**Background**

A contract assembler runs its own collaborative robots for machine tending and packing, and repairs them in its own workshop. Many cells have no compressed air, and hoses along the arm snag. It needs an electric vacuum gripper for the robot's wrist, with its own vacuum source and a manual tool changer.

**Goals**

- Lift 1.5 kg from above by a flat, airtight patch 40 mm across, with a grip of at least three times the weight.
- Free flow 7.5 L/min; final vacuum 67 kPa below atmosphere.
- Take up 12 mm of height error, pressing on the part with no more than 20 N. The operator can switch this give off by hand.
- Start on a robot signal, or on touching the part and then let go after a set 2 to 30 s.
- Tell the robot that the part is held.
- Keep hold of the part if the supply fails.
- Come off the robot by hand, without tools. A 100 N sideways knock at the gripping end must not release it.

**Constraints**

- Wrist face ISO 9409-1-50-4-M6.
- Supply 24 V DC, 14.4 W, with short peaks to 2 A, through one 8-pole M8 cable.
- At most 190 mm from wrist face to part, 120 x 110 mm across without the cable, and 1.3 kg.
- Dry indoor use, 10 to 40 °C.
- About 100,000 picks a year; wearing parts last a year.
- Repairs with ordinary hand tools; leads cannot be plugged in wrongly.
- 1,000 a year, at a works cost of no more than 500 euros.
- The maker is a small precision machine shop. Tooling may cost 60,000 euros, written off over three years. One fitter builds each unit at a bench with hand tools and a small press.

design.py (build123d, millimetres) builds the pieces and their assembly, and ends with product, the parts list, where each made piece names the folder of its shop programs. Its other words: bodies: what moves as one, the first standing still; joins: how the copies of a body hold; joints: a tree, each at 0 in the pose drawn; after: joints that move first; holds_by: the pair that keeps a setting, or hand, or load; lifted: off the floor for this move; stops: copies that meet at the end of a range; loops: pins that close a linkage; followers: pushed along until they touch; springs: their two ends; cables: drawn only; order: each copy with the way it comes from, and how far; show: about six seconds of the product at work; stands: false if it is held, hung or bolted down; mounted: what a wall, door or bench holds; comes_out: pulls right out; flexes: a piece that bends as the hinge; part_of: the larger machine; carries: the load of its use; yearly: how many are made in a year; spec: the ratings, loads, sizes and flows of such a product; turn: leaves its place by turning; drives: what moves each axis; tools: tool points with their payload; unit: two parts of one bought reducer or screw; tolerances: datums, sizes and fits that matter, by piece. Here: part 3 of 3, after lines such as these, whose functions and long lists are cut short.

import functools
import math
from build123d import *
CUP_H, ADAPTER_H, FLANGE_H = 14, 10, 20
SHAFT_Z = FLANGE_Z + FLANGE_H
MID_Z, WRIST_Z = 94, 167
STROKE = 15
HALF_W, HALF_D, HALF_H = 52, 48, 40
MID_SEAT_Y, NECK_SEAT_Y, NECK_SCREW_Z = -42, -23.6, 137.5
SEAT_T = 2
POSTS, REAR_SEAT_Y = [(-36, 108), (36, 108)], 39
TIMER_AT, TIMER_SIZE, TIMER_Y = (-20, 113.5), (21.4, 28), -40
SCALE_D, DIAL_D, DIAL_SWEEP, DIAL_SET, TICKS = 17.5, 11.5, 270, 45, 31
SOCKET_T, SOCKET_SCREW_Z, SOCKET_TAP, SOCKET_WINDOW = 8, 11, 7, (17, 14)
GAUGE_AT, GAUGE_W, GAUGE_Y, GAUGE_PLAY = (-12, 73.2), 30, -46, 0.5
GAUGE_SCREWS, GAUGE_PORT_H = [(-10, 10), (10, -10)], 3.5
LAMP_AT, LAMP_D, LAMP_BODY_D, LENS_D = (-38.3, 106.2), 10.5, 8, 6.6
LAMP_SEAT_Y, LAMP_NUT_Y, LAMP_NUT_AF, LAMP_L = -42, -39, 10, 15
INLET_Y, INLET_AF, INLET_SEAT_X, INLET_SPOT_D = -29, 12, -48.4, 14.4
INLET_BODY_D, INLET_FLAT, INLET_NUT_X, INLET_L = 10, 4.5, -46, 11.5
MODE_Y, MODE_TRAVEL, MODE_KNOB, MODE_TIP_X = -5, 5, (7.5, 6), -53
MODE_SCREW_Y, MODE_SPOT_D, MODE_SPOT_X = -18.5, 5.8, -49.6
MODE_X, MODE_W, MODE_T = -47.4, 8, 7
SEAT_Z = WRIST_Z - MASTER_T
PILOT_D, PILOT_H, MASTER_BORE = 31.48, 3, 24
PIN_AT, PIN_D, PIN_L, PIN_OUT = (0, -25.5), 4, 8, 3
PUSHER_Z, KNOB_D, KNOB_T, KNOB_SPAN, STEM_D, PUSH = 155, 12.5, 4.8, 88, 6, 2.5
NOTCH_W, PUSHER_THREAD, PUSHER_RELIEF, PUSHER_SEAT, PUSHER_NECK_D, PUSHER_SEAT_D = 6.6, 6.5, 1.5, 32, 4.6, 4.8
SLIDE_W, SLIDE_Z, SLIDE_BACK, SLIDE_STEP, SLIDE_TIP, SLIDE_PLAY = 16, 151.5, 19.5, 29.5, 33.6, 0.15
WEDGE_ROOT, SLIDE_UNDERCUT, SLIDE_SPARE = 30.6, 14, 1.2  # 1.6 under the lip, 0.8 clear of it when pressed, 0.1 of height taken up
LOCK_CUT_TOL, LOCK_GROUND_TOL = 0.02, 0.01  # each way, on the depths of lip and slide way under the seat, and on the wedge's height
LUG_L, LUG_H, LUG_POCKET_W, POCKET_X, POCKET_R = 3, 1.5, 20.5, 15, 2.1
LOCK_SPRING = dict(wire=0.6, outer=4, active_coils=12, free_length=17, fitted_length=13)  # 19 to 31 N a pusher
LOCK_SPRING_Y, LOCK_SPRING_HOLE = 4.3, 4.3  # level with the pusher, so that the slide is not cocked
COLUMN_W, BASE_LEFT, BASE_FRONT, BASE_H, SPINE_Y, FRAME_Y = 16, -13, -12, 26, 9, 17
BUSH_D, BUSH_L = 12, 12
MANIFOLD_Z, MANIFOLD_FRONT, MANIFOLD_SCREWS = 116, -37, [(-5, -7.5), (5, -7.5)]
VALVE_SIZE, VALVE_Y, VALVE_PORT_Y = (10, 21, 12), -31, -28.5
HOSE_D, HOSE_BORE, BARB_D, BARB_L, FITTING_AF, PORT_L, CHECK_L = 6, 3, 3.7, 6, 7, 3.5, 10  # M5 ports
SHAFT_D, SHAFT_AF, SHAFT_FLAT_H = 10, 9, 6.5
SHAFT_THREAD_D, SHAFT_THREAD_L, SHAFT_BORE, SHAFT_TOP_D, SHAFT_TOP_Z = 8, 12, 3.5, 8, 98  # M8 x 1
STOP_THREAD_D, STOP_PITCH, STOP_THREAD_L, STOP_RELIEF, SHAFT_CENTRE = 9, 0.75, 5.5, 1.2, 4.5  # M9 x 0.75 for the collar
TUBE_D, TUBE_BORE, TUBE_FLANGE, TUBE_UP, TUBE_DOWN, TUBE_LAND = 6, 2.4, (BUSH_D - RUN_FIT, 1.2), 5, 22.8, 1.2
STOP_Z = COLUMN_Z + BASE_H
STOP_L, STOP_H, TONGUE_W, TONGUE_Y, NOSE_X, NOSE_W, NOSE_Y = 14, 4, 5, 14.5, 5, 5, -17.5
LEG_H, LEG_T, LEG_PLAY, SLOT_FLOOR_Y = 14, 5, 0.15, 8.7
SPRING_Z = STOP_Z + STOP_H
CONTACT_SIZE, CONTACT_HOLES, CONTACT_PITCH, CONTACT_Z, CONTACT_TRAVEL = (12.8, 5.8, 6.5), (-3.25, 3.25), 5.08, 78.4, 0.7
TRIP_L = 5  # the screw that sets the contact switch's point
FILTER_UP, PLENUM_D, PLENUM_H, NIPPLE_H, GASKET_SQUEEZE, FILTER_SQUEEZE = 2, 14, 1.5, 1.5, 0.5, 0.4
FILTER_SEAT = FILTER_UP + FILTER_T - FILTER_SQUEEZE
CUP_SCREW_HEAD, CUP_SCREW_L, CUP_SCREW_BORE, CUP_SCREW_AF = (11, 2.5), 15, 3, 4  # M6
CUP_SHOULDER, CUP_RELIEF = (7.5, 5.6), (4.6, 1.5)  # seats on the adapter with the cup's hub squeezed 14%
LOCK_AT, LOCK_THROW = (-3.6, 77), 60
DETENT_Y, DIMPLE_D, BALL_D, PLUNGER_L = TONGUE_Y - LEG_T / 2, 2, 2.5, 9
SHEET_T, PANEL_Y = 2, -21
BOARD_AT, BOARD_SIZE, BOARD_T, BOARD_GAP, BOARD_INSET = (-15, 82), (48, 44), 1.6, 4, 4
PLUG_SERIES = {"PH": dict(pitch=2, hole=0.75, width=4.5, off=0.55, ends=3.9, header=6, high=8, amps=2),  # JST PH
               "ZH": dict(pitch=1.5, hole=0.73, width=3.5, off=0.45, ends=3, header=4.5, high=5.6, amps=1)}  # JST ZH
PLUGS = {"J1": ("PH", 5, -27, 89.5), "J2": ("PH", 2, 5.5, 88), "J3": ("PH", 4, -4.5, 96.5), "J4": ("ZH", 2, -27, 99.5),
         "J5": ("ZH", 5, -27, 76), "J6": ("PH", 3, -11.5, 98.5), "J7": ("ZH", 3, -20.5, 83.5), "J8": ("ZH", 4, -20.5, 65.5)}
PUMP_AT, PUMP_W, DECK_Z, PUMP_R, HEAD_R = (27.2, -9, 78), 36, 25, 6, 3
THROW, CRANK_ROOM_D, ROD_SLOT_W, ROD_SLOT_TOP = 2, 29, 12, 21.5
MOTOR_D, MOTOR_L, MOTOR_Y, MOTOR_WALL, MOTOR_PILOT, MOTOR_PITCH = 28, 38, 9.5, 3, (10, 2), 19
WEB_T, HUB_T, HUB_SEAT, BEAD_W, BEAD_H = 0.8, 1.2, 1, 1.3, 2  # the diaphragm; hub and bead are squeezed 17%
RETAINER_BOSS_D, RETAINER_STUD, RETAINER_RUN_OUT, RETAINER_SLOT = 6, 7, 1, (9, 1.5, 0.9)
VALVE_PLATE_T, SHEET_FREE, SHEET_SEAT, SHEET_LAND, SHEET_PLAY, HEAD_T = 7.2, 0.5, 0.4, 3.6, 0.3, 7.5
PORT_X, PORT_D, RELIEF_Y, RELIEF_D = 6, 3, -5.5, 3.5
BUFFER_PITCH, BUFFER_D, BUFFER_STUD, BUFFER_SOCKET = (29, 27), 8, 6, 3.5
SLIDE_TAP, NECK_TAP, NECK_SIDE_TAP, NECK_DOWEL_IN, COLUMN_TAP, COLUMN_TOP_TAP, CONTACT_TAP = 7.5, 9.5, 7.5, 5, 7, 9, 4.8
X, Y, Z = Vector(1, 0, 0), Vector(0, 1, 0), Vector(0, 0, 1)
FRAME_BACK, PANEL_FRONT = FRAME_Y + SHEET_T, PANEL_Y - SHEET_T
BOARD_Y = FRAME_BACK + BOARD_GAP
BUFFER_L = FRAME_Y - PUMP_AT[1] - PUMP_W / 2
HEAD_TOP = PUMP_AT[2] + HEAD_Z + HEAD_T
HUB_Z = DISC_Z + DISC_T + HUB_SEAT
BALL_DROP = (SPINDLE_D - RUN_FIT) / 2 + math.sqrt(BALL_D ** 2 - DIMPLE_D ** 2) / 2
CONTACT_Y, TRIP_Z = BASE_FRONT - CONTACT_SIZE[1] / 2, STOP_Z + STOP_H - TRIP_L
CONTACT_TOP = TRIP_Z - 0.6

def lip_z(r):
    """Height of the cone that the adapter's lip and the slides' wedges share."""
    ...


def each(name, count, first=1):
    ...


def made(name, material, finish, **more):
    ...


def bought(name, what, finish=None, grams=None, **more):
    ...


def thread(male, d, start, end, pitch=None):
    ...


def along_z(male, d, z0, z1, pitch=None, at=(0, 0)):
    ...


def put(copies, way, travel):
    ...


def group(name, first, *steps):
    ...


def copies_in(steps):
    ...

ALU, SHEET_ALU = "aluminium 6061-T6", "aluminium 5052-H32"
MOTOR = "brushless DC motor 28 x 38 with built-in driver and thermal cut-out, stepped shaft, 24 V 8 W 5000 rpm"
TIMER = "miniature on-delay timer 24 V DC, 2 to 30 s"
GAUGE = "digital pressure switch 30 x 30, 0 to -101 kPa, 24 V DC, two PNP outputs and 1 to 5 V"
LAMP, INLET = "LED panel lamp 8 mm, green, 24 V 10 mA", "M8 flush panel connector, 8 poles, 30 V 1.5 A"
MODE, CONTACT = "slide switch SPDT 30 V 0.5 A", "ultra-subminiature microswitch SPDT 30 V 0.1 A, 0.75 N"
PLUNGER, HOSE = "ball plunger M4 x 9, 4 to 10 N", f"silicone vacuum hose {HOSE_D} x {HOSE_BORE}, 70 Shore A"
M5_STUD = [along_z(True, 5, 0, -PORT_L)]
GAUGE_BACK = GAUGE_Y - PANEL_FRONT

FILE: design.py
PLUG_NAMES = {j: f"{'Plug' if series == 'PH' else 'Small plug'} {n}P" for j, (series, n, _, _) in PLUGS.items()}
PLUG_COPIES = [f"{name}-1" for name in PLUG_NAMES.values()]

pieces = {
    **made("Master plate", ALU, "#c9424c anodised aluminium"),
    **made("Master body", ALU, "aluminium"),
    **made("Lock slide", "steel C45", "blackened steel", threads=[thread(False, 3, (PUSHER_SEAT, 0, 0), (PUSHER_SEAT - SLIDE_TAP, 0, 0))]),
    **made("Pusher", "free-cutting steel 11SMnPb30", "blackened steel", threads=[along_z(True, 3, -PUSHER_RELIEF, -PUSHER_THREAD)]),
    **made("Lock spring", "stainless steel 304", "stainless steel"),
    **made("Tool adapter", ALU, "aluminium"),
    **made("Neck", ALU, "black anodised aluminium"),
    **made("Column", ALU, "aluminium"),
    **made("Manifold", ALU, "aluminium"),
    **made("Frame", SHEET_ALU, "aluminium"),
    **made("Panel", SHEET_ALU, "aluminium"),
    **made("Shaft", "stainless steel 17-4 PH H1025", "stainless steel",
           threads=[along_z(True, SHAFT_THREAD_D, -2, -SHAFT_THREAD_L, 1),
                    along_z(True, STOP_THREAD_D, *[STOP_Z - SHAFT_Z + z for z in (STOP_RELIEF, STOP_THREAD_L)], STOP_PITCH)]),
    **made("Collar", "brass C360", "brass", threads=[along_z(False, STOP_THREAD_D, 0, STOP_H, STOP_PITCH)]),
    **made("Transfer tube", "brass C360", "brass"),
    **made("Float spring", "stainless steel 304", "stainless steel"),
    **made("Cup flange", ALU, "aluminium", threads=[along_z(False, SHAFT_THREAD_D, FLANGE_H, FILTER_SEAT + PLENUM_H, 1)]),
    **made("Gasket", "silicone", "white rubber"),
    **made("Cup adapter", ALU, "#0b7fc2 anodised aluminium", threads=[along_z(False, 6, 0, ADAPTER_H)]),
    **made("Cup", "silicone", "#e9e8e4 rubber"),
    **made("Cup screw", "brass C360", "nickel", threads=[along_z(True, 6, -CUP_SHOULDER[1] - CUP_RELIEF[1], -CUP_SCREW_L)]),
    **made("Lock spindle", "stainless steel 303", "stainless steel"),
    **made("Lock lever", "acetal (POM)", "black plastic"),
    **made("Crankcase", ALU, "aluminium"),
    **made("Crank cover", SHEET_ALU, "aluminium"),
    **made("Eccentric", "free-cutting steel 11SMnPb30", "blackened steel"),
    **made("Rod", ALU, "aluminium"),
    **made("Support disc", ALU, "aluminium"),
    **made("Retainer", "stainless steel 303", "stainless steel",
           threads=[along_z(True, 3, -HUB_SEAT - RETAINER_RUN_OUT, -HUB_SEAT - RETAINER_STUD)]),
    **made("Diaphragm", "rubber EPDM", "black rubber"),
    **made("Valve plate", ALU, "aluminium"),
    **made("Valve sheet", "rubber EPDM", "black rubber"),
    **made("Pump head", ALU, "aluminium"),
    **made("Front cover", "PC-ABS", "#f2f4f6 plastic"),
    **made("Rear cover", "PC-ABS", "#f2f4f6 plastic"),
    **made("Nameplate", SHEET_ALU, "aluminium"),
    **made("Board", "FR4", "green"),
    **bought("Master screw", "ISO4762 M3x14"),
    **bought("Locating pin", f"ISO2338 {PIN_D}x{PIN_L}"),
    **bought("Adapter screw", "ISO10642 M4x12"),
    **bought("Neck dowel", "ISO2338 3x8"),
    **bought("Pump dowel", "ISO2338 2x16"),
    **bought("Column screw", "ISO4762 M4x16"),  # class 8.8, tightened to 3 N m
    **bought("Manifold screw", "ISO4762 M3x14"),
    **bought("Gallery plug", "ISO4026 M4x4"),
    **bought("Valve screw", "ISO7045 M2x16"),
    **bought("Tube seal", "ORING 3.8x1.5", "black rubber", material="rubber NBR"),  # 60 Shore A
    **bought("Cup adapter bolt", "ISO4762 M3x14", "stainless steel"),
    **bought("Contact screw", "ISO7045 M2x10"),
    **bought("Lever screw", "ISO10642 M3x8"),
    **bought("Crank screw", "ISO4026 M3x6"),
    **bought("Trip screw", f"ISO4026 M3x{TRIP_L}"),
    **bought("Head screw", "ISO10642 M3x20"),
    **bought("Buffer screw", "ISO7045 M3x5"),
    **bought("Mode screw", "ISO7045 M2.5x4"),
    **{f"{n} screw": {"bought": "ISO7045 M3x8"} for n in ("Frame", "Post", "Spacer", "Panel", "Cover", "Socket")},
    **{f"{n} screw": {"bought": "ISO7045 M3x6"} for n in ("Gauge", "Motor", "Crank cover", "Board")},
    **bought("Standoff", "STANDOFF M3x6"),
    **bought("Bearing inner ring", "BEARING 6800"),  # shielded, clearance C3
    **bought("Bearing outer ring", "BEARING 6800"),
    **bought("Bush", f"self-lubricating solid polymer plain bush {SHAFT_D} x {BUSH_D} x {BUSH_L}", "#e3d58a plastic", 0.6, material="acetal (POM)"),
    **{name: {"bought": f"brass hexagon spacer M3 x {length:g}", "finish": "nickel", "material": "brass C360",
              "threads": [along_z(False, 3, 0, length)]}
       for name, length in (("Rear post", REAR_SEAT_Y - SEAT_T - FRAME_BACK), ("Spacer", FRAME_Y - PANEL_Y), ("Front post", PANEL_FRONT - MID_SEAT_Y - SEAT_T))},
    **bought("Edge strip", "self-adhesive edge grommet strip for 2 mm sheet", "black plastic", material="PVC"),
    **bought("Filter", "mesh filter disc 20 x 3 with rubber rim", "black rubber", 1, material="rubber NBR"),
    **bought("Holding valve", "check valve M5 to 3 mm barb, sealing washer, opens at 1 kPa", "nickel", 4, material="brass C360", threads=M5_STUD),
    **bought("Sense nipple", "barb fitting M5 to 3 mm, sealing washer", "nickel", 2, material="brass C360", threads=M5_STUD),
    **bought("Gauge elbow", "swivel elbow M5 to 3 mm barb, low, sealing washer", "nickel", 3, material="brass C360", threads=M5_STUD),
    **bought("Pump elbow", "swivel elbow M5 to 3 mm barb, sealing washer", "nickel", 4, material="brass C360", threads=M5_STUD),
    **bought("Suction hose", HOSE, "#dfe6ea rubber", material="silicone", tube=HOSE_D),
    **bought("Sense hose", HOSE, "#dfe6ea rubber", material="silicone", tube=HOSE_D),
    **bought("Release valve", "solenoid valve 10 mm with gasket, 2-way, normally closed, 24 V 1 W", "dark grey plastic", 12),
    **bought("Contact switch", CONTACT, "black plastic", 0.5),
    **bought("Contact button", CONTACT, "red plastic", 0.1),
    **bought("Plunger", PLUNGER, "stainless steel", 0.6, threads=[along_z(True, 4, 0, -PLUNGER_L)]),
    **bought("Plunger ball", PLUNGER, "stainless steel", 0.06),
    **bought("Pressure switch", GAUGE, "#e3e3df plastic", 32,
             threads=[along_z(False, 5, GAUGE_BACK - GAUGE_PORT_H, GAUGE_BACK + 2),
                      *[along_z(False, 3, GAUGE_BACK, GAUGE_BACK + 5, at=p) for p in GAUGE_SCREWS]]),
    **bought("Display", GAUGE, "#0d1a20 plastic", 2),
    **bought("Display bezel", GAUGE, "#1462a8 plastic", 0.2),
    **bought("Arrow key", GAUGE, "#a3a9aa plastic", 0.1),
    **bought("Set key", GAUGE, "#2b9de4 plastic", 0.1),
    **bought("Timer", TIMER, "#dcdee0 plastic", 42),

    **bought("Timer scale", TIMER, "#15242b plastic", 0.2),
    **bought("Timer dial", TIMER, "#1d3440 plastic", 0.6),
    **bought("Timer lamp", TIMER, "#173a36 plastic", 0.05),
    **bought("Timer socket", "8-pin timer socket with solder lugs", "black plastic", 8,
             threads=[along_z(False, 3, 0, SOCKET_TAP, at=(0, s * SOCKET_SCREW_Z)) for s in (1, -1)]),
    **bought("Motor", MOTOR, "steel", 105, threads=[along_z(False, 3, 0, -4.5, at=(s * MOTOR_PITCH / 2, 0)) for s in (1, -1)]),
    **bought("Motor shaft", MOTOR, "steel", 5),
    **bought("Buffer", f"rubber buffer {BUFFER_D} x {BUFFER_L:g}, 40 Shore A, M3 stud and M3 socket", "black rubber", 1.5,
             threads=[along_z(True, 3, 0, -BUFFER_STUD), along_z(False, 3, BUFFER_L, BUFFER_L - BUFFER_SOCKET)]),
    **{PLUG_NAMES[j]: {"bought": f"JST {series} header with plug, {n} poles, {PLUG_SERIES[series]['amps']} A", "finish": "white plastic", "grams": 0.15 * n}
       for j, (series, n, _, _) in PLUGS.items()},
    **bought("Lamp lens", LAMP, "#0a9078 plastic", 0.2),
    **bought("Lamp", LAMP, "black plastic", 3, material="PC", threads=[along_z(True, LAMP_BODY_D, 0, 3 - LAMP_L, 0.75)]),
    **bought("Lamp nut", "panel nut M8 x 0.75, 10 across flats", "nickel", 0.6, threads=[along_z(False, LAMP_BODY_D, 0, 2.5, 0.75)]),
    **bought("Connector", INLET, "nickel", 7, threads=[along_z(True, INLET_BODY_D, 0, -8, 0.75), along_z(False, 8, 3, -4, 1)]),
    **bought("Connector nut", "panel nut M10 x 0.75, 12 across flats", "nickel", 1, threads=[along_z(False, INLET_BODY_D, 0, 2.5, 0.75)]),
    **bought("Mode switch", MODE, "steel", 3, threads=[along_z(False, 2.5, 0, -1.3, at=(s * (MODE_Y - MODE_SCREW_Y), 0)) for s in (1, -1)]),
    **bought("Mode knob", MODE, "black plastic", 0.5),
}

order = [
    group("guide", "Column-1",
          put("Bush-1", -Z, 14), {"put": ["Bush-2"], "path": [[0, 0, BUSH_L + 1], [0, -30, 0]]},
          {"put": ["Collar-1"], "path": [[0, 0, LEG_H + 0.5], [0, -40, 0]]}, put("Shaft-1", -Z, 45),
          put("Lock spindle-1", Y, 15), put(["Plunger-1", "Plunger ball-1"], -X, 12),
          put(["Contact switch-1", "Contact button-1"], -Y, 10), put(each("Contact screw", 2), -Y, 12),
          put("Trip screw-1", Z, 8), put("Float spring-1", Z, 45),
          group("manifold", "Manifold-1", put("Transfer tube-1", -Z, 8), put("Tube seal-1", -Z, 6),
                put("Gallery plug-1", -Y, 6), put("Holding valve-1", X, 6), put("Sense nipple-1", -Z, 6),
                put("Release valve-1", -Z, 5), put(each("Valve screw", 2), -Z, 18),
                group("neck", "Neck-1", put("Neck dowel-1", Z, 8)), put("@neck", Z, 10), put(each("Manifold screw", 2), Z, 22)),
          put("@manifold", Z, 45), put(each("Column screw", 2), Z, 24),  # the arm guides the spring and centres the tube as the screws draw down
          group("frame", "Frame-1", put(each("Standoff", 4), -Y, 8), put(each("Rear post", 2), Y, 5), put(each("Post screw", 2), -Y, 10),
                put("Timer socket-1", -Y, 10), put(each("Socket screw", 2), Y, 10), put("Edge strip-1", -X, 6)),
          put("@frame", Y, 40), put(each("Frame screw", 4), Y, 10),
          group("pump", "Crankcase-1", put(["Motor-1", "Motor shaft-1"], Y, 32), put(each("Motor screw", 2), -Y, 32),
                group("crank", "Rod-1", put(["Bearing inner ring-1", "Bearing outer ring-1"], Y, 8), put("Eccentric-1", -Y, 8)),
                put("@crank", -Y, 25), put("Crank screw-1", Z, 26), put("Support disc-1", Z, 8), put("Diaphragm-1", Z, 6),
                put("Retainer-1", Z, 12), put(each("Pump dowel", 2), Z, 8), put("Valve plate-1", Z, 12), put("Valve sheet-1", Z, 5),
                put("Pump head-1", Z, 6), put(each("Head screw", 4), Z, 22), put("Pump elbow-1", Z, 8),
                put("Crank cover-1", -Y, 5), put(each("Crank cover screw", 2), -Y, 8), put(each("Buffer", 4), Y, 8)),
          {"put": ["@pump"], "path": [[0, -3, 0], [0, -60, 0]]}, put(each("Buffer screw", 4), Y, 8),
          {"put": ["Suction hose-1"], "in_place": "threaded"},  # both hoses are bent in and pushed onto their barbs
          group("panel", "Panel-1", put(["Pressure switch-1", "Display-1", "Display bezel-1", "Set key-1", *each("Arrow key", 2)], -Y, 8),
                put(each("Gauge screw", 2), Y, 8), put("Gauge elbow-1", Y, 8), put("Front post-1", -Y, 5), put("Post screw-3", Y, 10),
                put(each("Spacer", 3), Y, 5), put(each("Panel screw", 3), -Y, 10)),
          put("@panel", -Y, 60), put(each("Spacer screw", 3), Y, 10), {"put": ["Sense hose-1"], "in_place": "threaded"},
          put(["Timer-1", "Timer scale-1", "Timer dial-1", *each("Timer lamp", 2)], -Y, 65),
          group("board", "Board-1", put(PLUG_COPIES, Y, 5)),
          put("@board", Y, 25), put(each("Board screw", 4), Y, 12),
          group("front", "Front cover-1", put("Nameplate-1", -Y, 5), put(["Lamp-1", "Lamp lens-1"], -Y, 18), put("Lamp nut-1", Y, 45),
                put("Connector-1", -X, 16), put("Connector nut-1", X, 12), put(["Mode switch-1", "Mode knob-1"], X, 12), put("Mode screw-1", -X, 8)),
          put("@front", -Y, 65), put(each("Cover screw", 2), -Y, 16),
          put("Rear cover-1", Y, 50), put(each("Cover screw", 2, 3), Y, 16), put("Lock lever-1", Y, 10), put("Lever screw-1", Y, 10),
          put("Cup flange-1", -Z, 12), put("Filter-1", -Z, 8), put("Gasket-1", -Z, 6), put("Cup adapter-1", -Z, 6),
          put(each("Cup adapter bolt", 2), -Z, 20), put("Cup-1", -Z, 5), put("Cup screw-1", -Z, 25),
          put("Tool adapter-1", Z, 8), put(each("Adapter screw", 4), Z, 30)),
    group("master", "Master body-1", put("Locating pin-1", -Z, 8),
          group("left slide", "Lock slide-1", put(each("Lock spring", 2), X, 10), put("Pusher-1", -X, 9)), put("@left slide", Z, 15),
          group("right slide", "Lock slide-2", put(each("Lock spring", 2, 3), -X, 10), put("Pusher-2", X, 9)), put("@right slide", Z, 15),
          put("Master plate-1", Z, 5), put(each("Master screw", 8), -Z, 20)),
    {"put": ["@master"]},
    {**put("@guide", -Z, 25), "aside": {c: [s * PUSH, 0, 0] for k, s in ((1, 1), (2, -1)) for c in (f"Lock slide-{k}", f"Pusher-{k}")}},
]

moving = {
    "left pusher": ["Lock slide-1", "Pusher-1"],
    "right pusher": ["Lock slide-2", "Pusher-2"],
    "float": ["Shaft-1", "Collar-1", "Trip screw-1", "Cup flange-1", "Filter-1", "Gasket-1", "Cup adapter-1",
              *each("Cup adapter bolt", 2), "Cup-1", "Cup screw-1"],
    "lock": ["Lock spindle-1", "Lock lever-1", "Lever screw-1"],
    "ball": ["Plunger ball-1"],
    "button": ["Contact button-1"],
    "dial": ["Timer dial-1"],
    "mode knob": ["Mode knob-1"],
    "crank": ["Motor shaft-1", "Eccentric-1", "Crank screw-1", "Bearing inner ring-1"],
    "rod": ["Rod-1", "Bearing outer ring-1", "Support disc-1", "Retainer-1"],
}
master_copies, unit_copies = [[c for c in copies_in([g]) if not any(c in b for b in moving.values())] for g in (order[1], order[0])]
PRESSED = {"left pusher": PUSH, "right pusher": PUSH}
# Threads that turn, shake, are set or lead air take a medium thread locker, which also seals them; the panel nuts take locking varnish.
LOCKED = [("Cup flange-1", "Shaft-1"), ("Collar-1", "Shaft-1"), ("Gallery plug-1", "Manifold-1"), ("Trip screw-1", "Collar-1"),
          ("Plunger-1", "Column-1"), ("Lever screw-1", "Lock spindle-1"), ("Crank screw-1", "Eccentric-1"), ("Retainer-1", "Rod-1"),
          *zip(each("Pusher", 2), each("Lock slide", 2)), *[(c, "Motor-1") for c in each("Motor screw", 2)],
          *[(c, "Crankcase-1") for c in (*each("Head screw", 4), *each("Crank cover screw", 2), *each("Buffer", 4))],
          *zip(each("Buffer screw", 4), each("Buffer", 4)), ("Lamp nut-1", "Lamp-1"), ("Connector nut-1", "Connector-1")]

# Supply: one rail, 24 V DC from the robot's wrist, 0.6 A (2 A for 20 ms as the pump starts), through the M8 connector, slow fuse F1 and diode D1.
#   Connector: 24 V, 0 V, part-held signal, 1 to 5 V; 5 cores to J1
#   Pump motor, 0.45 A: low-side switch Q4; 2 cores to J2      Lamp, 0.01 A: high-side switch Q2; 2 cores to J4
#   Release valve, 0.04 A: low-side switch Q5, on from the end of one grip to the start of the next, never at power-up; 2 cores to J3
#   Pressure switch, 0.04 A: rail; output 1 (-60 kPa) stops the pump after 1.9 s through U2, output 2 (on at -60 kPa, off at -52) says that the part is held; 5 cores to J5
#   Timer, 0.05 A: started by the contact switch, kept running through D5 or D9; its break contact ends the suction; 3 cores to J6
#   Mode switch: picks the command or the timer's contact for Q1; 3 cores to J7      Contact switch: closes as the cup meets the part; 2 cores to J8
# The gripper has no stop button. If the rail fails or dips, the holding valve keeps the vacuum, and the release valve stays shut when it returns.
PLUG_TOP, LANE_X, LOOP_R = BOARD_Y + BOARD_T + PLUG_SERIES["PH"]["high"], -43, 6.5


def plug_mouth(plug):
    series, _, x, z = PLUGS[plug]
    return (x, BOARD_Y + BOARD_T + PLUG_SERIES[series]["high"], z), -Y


def lead(d, finish, plug, *way):
    """A sheathed cable that runs along its way and drops into its plug."""
    return {"d": d, "finish": finish, "through": [["unit", list(p), list(Vector(t).normalized())] for p, t in (*way, plug_mouth(plug))]}


def pair(d, plug, *way):
    """A red and a black wire. Each point of the way also gives the step from their middle to the red one."""
    series, _, x, _ = PLUGS[plug]
    tail = [(p, t, Z * PLUG_SERIES[series]["pitch"] / 2) for p, t in (*(round_frame(plug) if x < 0 else ()), plug_mouth(plug))]
    return [{"d": d, "finish": finish, "through": [["unit", list(Vector(p) + s * step), list(Vector(t).normalized())] for p, t, step in (*way, *tail)]}
            for s, finish in ((1, "red plastic"), (-1, "black plastic"))]


def round_frame(plug):
    """Past the frame's left edge and over the board."""
    x, z = PLUGS[plug][2:]
    over = sorted({LANE_X + LOOP_R, x - LOOP_R})
    return [((LANE_X, FRAME_Y, z), Y), ((LANE_X, PLUG_TOP, z), Y), *[((v, PLUG_TOP + LOOP_R, z), X) for v in over]]


inlet_x, valve_z = INLET_SEAT_X + INLET_L, MANIFOLD_Z - VALVE_SIZE[2]
contact_pins = (0, CONTACT_Y, CONTACT_TOP - CONTACT_SIZE[2] - 3)
cables = [
    lead(2, "grey plastic", "J1", ((inlet_x, INLET_Y, MID_Z), X), ((inlet_x + LOOP_R, INLET_Y + LOOP_R, MID_Z), Y), ((-30, -3, 90), Y), *round_frame("J1")),
    *pair(1.3, "J2", ((20.5, PUMP_AT[1] + MOTOR_Y + MOTOR_L, 87.5), Y, Z), ((13, 43.3, 88), -X, Z), ((5.5, 36.5, 88), -Y, Z)),
    *pair(1, "J3", ((-1, VALVE_PORT_Y, valve_z), -Z, -X), ((-7.3, VALVE_PORT_Y, 97.7), -X, 0.6 * Z), ((-22, VALVE_PORT_Y, 97.7), -X, 0.6 * Z),
          ((-27, -23.5, 97.7), Y, 0.6 * Z), ((-27, -5, 97.7), Y, 0.6 * Z)),
    *pair(1, "J4", ((LAMP_AT[0], LAMP_SEAT_Y + LAMP_L, LAMP_AT[1]), Y, 1.5 * X), ((-42, -8, 110), Y, Z)),
    lead(2, "black plastic", "J5", ((-21.5, PANEL_FRONT, GAUGE_AT[1]), Y), ((-21.5, -17, GAUGE_AT[1]), Y), ((-30, -1, 77), Y - X), *round_frame("J5")),
    lead(2, "yellow plastic", "J6", ((-22, FRAME_BACK + 5, 109.5), Y), ((-22, PLUG_TOP, 109.5), Y), ((-16.75, PLUG_TOP + LOOP_R, 104), (1, 0, -1))),
    lead(1.6, "white plastic", "J7", ((MODE_X + MODE_T + 2.5, MODE_Y, MID_Z), X), ((-32.7, 0.2, MID_Z), Y), *round_frame("J7")),
    *pair(1, "J8", (contact_pins, -Z, -X * CONTACT_PITCH), ((-11, CONTACT_Y, 66), -X, Z), ((-30, 0, 65), Y - X, Z)),
]

product = {
    "name": "Electric vacuum gripper with manual tool changer",
    "yearly": 1000,
    "pieces": pieces,
    "bodies": {"master": master_copies, "unit": unit_copies, **moving},
    "joins": [
        ["Locating pin-1", "Master body-1", "press"], ["Neck dowel-1", "Neck-1", "press"],
        *[[c, "Column-1", "press"] for c in each("Bush", 2)], *[[c, "Frame-1", "press"] for c in each("Standoff", 4)],
        ["Bearing inner ring-1", "Eccentric-1", "press"], *[[c, "Crankcase-1", "press"] for c in each("Pump dowel", 2)],
        ["Timer-1", "Timer socket-1", "press"],  # plugged into sprung contacts and kept in by the front cover
        ["Suction hose-1", "Holding valve-1", "press"], ["Suction hose-1", "Pump elbow-1", "press"],  # stretched over barbs
        ["Sense hose-1", "Sense nipple-1", "press"], ["Sense hose-1", "Gauge elbow-1", "press"],  # stretched over barbs
        ["Lamp lens-1", "Lamp-1", "press"], ["Nameplate-1", "Front cover-1", "glue"], ["Edge strip-1", "Frame-1", "glue"],
        ["Bearing outer ring-1", "Rod-1", "glue"], ["Transfer tube-1", "Manifold-1", "glue"],  # retaining compound
        *[[*c, "glue"] for c in LOCKED],
        *[[c, "Board-1", "solder"] for c in PLUG_COPIES],
    ],
    "joints": [
        *[{"name": name, "type": "slide", "on": "master", "moves": name, "at": [-s * SLIDE_STEP, 0, PUSHER_Z], "axis": [s, 0, 0], "range": [0, PUSH]}
          for name, s in (("left pusher", 1), ("right pusher", -1))],
        {"name": "coupling", "type": "slide", "on": "master", "moves": "unit", "at": [0, 0, PUSHER_Z], "axis": [0, 0, -1], "range": [0, 20],
         "after": PRESSED, "comes_out": True, "holds_by": ["Lock slide-1", "Tool adapter-1"],
         "lifted": True},
        {"name": "float", "type": "slide", "on": "unit", "moves": "float", "at": [0, 0, LOCK_AT[1]], "axis": [0, 0, 1], "range": [0, STROKE]},
        {"name": "float lock", "type": "hinge", "on": "unit", "moves": "lock", "at": [LOCK_AT[0], DETENT_Y, LOCK_AT[1]], "axis": [0, -1, 0],
         "range": [0, LOCK_THROW], "holds_by": ["Plunger ball-1", "Lock spindle-1"]},
        {"name": "detent", "type": "slide", "on": "unit", "moves": "ball", "at": [LOCK_AT[0] - BALL_DROP, DETENT_Y, LOCK_AT[1]], "axis": [1, 0, 0], "range": [-0.8, 0]},
        {"name": "contact", "type": "slide", "on": "unit", "moves": "button", "at": [NOSE_X, CONTACT_Y, CONTACT_TOP],
         "axis": [0, 0, 1], "range": [0, CONTACT_TRAVEL]},
        {"name": "timer dial", "type": "hinge", "on": "unit", "moves": "dial", "at": [TIMER_AT[0], TIMER_Y, TIMER_AT[1]], "axis": [0, 1, 0],
         "range": [DIAL_SET - DIAL_SWEEP / 2, DIAL_SET + DIAL_SWEEP / 2], "holds_by": ["Timer dial-1", "Timer-1"]},
        {"name": "mode", "type": "slide", "on": "unit", "moves": "mode knob", "at": [MODE_X, MODE_Y, MID_Z], "axis": [0, -1, 0],
         "range": [0, MODE_TRAVEL], "holds_by": ["Mode knob-1", "Mode switch-1"]},
        {"name": "pump", "type": "hinge", "on": "unit", "moves": "crank", "at": [PUMP_AT[0], PUMP_AT[1] + MOTOR_Y, PUMP_AT[2]], "axis": [0, 1, 0]},
        {"name": "diaphragm", "type": "turn-slide", "on": "unit", "moves": "rod", "axis": [0, 0, 1], "about": [0, 1, 0], "flexes": "Diaphragm-1",
         "at": [PUMP_AT[0], PUMP_AT[1], PUMP_AT[2] + HUB_Z - HUB_SEAT / 2], "range": {"slide": [0, 2 * THROW], "turn": [-5, 5]}},
    ],
    "loops": [{"between": ["crank", "rod"], "at": [PUMP_AT[0], PUMP_AT[1], PUMP_AT[2] - THROW], "axis": [0, 1, 0]}],
    "stops": [
        {"joint": "float", "at": 0, "between": ["Collar-1", "Column-1"]},
        {"joint": "float", "at": STROKE, "between": ["Cup flange-1", "Column-1"]},
        {"joint": "coupling", "at": 0, "between": ["Tool adapter-1", "Master plate-1"]},
        *[{"joint": "float lock", "at": a, "between": ["Lock lever-1", "Rear cover-1"]} for a in (0, LOCK_THROW)],
        *[{"joint": name, "at": at, "between": [f"Lock slide-{k}", stop]}
          for k, name in ((1, "left pusher"), (2, "right pusher")) for at, stop in ((0, "Tool adapter-1"), (PUSH, "Master plate-1"))],
    ],
    "followers": [{"joint": "detent", "between": ["Plunger ball-1", "Lock spindle-1"], "toward": 1},
                  {"joint": "contact", "between": ["Contact button-1", "Trip screw-1"], "toward": 1}],
    "springs": [
        {"copy": "Float spring-1", "from": ["float", [0, 0, SPRING_Z]], "to": ["unit", [0, 0, MANIFOLD_Z - TUBE_FLANGE[1]]]},
        *[{"copy": f"Lock spring-{k + 1}", "from": ["master", [s * POCKET_X, s * y, PUSHER_Z]],
           "to": [name, [s * (POCKET_X + LOCK_SPRING["fitted_length"]), s * y, PUSHER_Z]]}
          for k, (name, s, y) in enumerate((name, s, y) for name, s in (("left pusher", -1), ("right pusher", 1)) for y in (LOCK_SPRING_Y, -LOCK_SPRING_Y))],
    ],
    "drives": [{"joint": "pump", "by": ["Motor-1", "Motor shaft-1"], "rated": 0.015, "peak": 0.08, "speed": 30000}],
    "tools": [{"on": "Cup-1", "at": [0, 0, 0], "payload_kg": 1.5}],
    "cables": cables,
    "order": order,
    "show": [
        {"move": {"timer dial": 100, "mode": MODE_TRAVEL}, "seconds": 0.8},
        {"move": {"float": STROKE}, "seconds": 0.8},
        {"light": True, "seconds": 0.2},
        {"move": {"pump": 1440, "float": 0}, "seconds": 1.6, "steady": True},
        {"move": {"float lock": LOCK_THROW}, "seconds": 0.5},
        {"move": PRESSED, "seconds": 0.4},
        {"move": {"coupling": 20}, "seconds": 0.7},
        {"move": {"coupling": 0}, "seconds": 0.7},
        {"move": {"left pusher": 0, "right pusher": 0, "float lock": 0}, "seconds": 0.5},
    ],
    "carries": [{"on": ["Cup screw-1"], "newtons": 64}],  # the cup's full pull, which its hub hands to the screw's head
    "tolerances": {
        "Master body": {"features": [{"at": [s * SLIDE_STEP, 0, SLIDE_Z - SEAT_Z], "place": LOCK_CUT_TOL} for s in (1, -1)]},
        "Lock slide": {"features": [{"at": [(SLIDE_STEP + WEDGE_ROOT) / 2, 0, lip_z(WEDGE_ROOT) - PUSHER_Z], "place": LOCK_GROUND_TOL}]},
    },
    "stands": False,
    "mounted": ["Master plate-1"],
    "part_of": "collaborative robot",
    "spec": {"size": [HALF_W - MODE_TIP_X, 2 * HALF_D, WRIST_Z + PILOT_H], "grams": 1130, "volts": 24, "watts": 14.4,
             "mates": [["Master plate-1", "PCD 50"]],
             "flows": [{"of": "air", "bar": 0.67, "bore": 2, "in": [0, 0, CUP_H - CUP_SHOULDER[1]], "out": [PUMP_AT[0] + PORT_X, PUMP_AT[1], HEAD_TOP - HEAD_T + 0.6]}]},
}
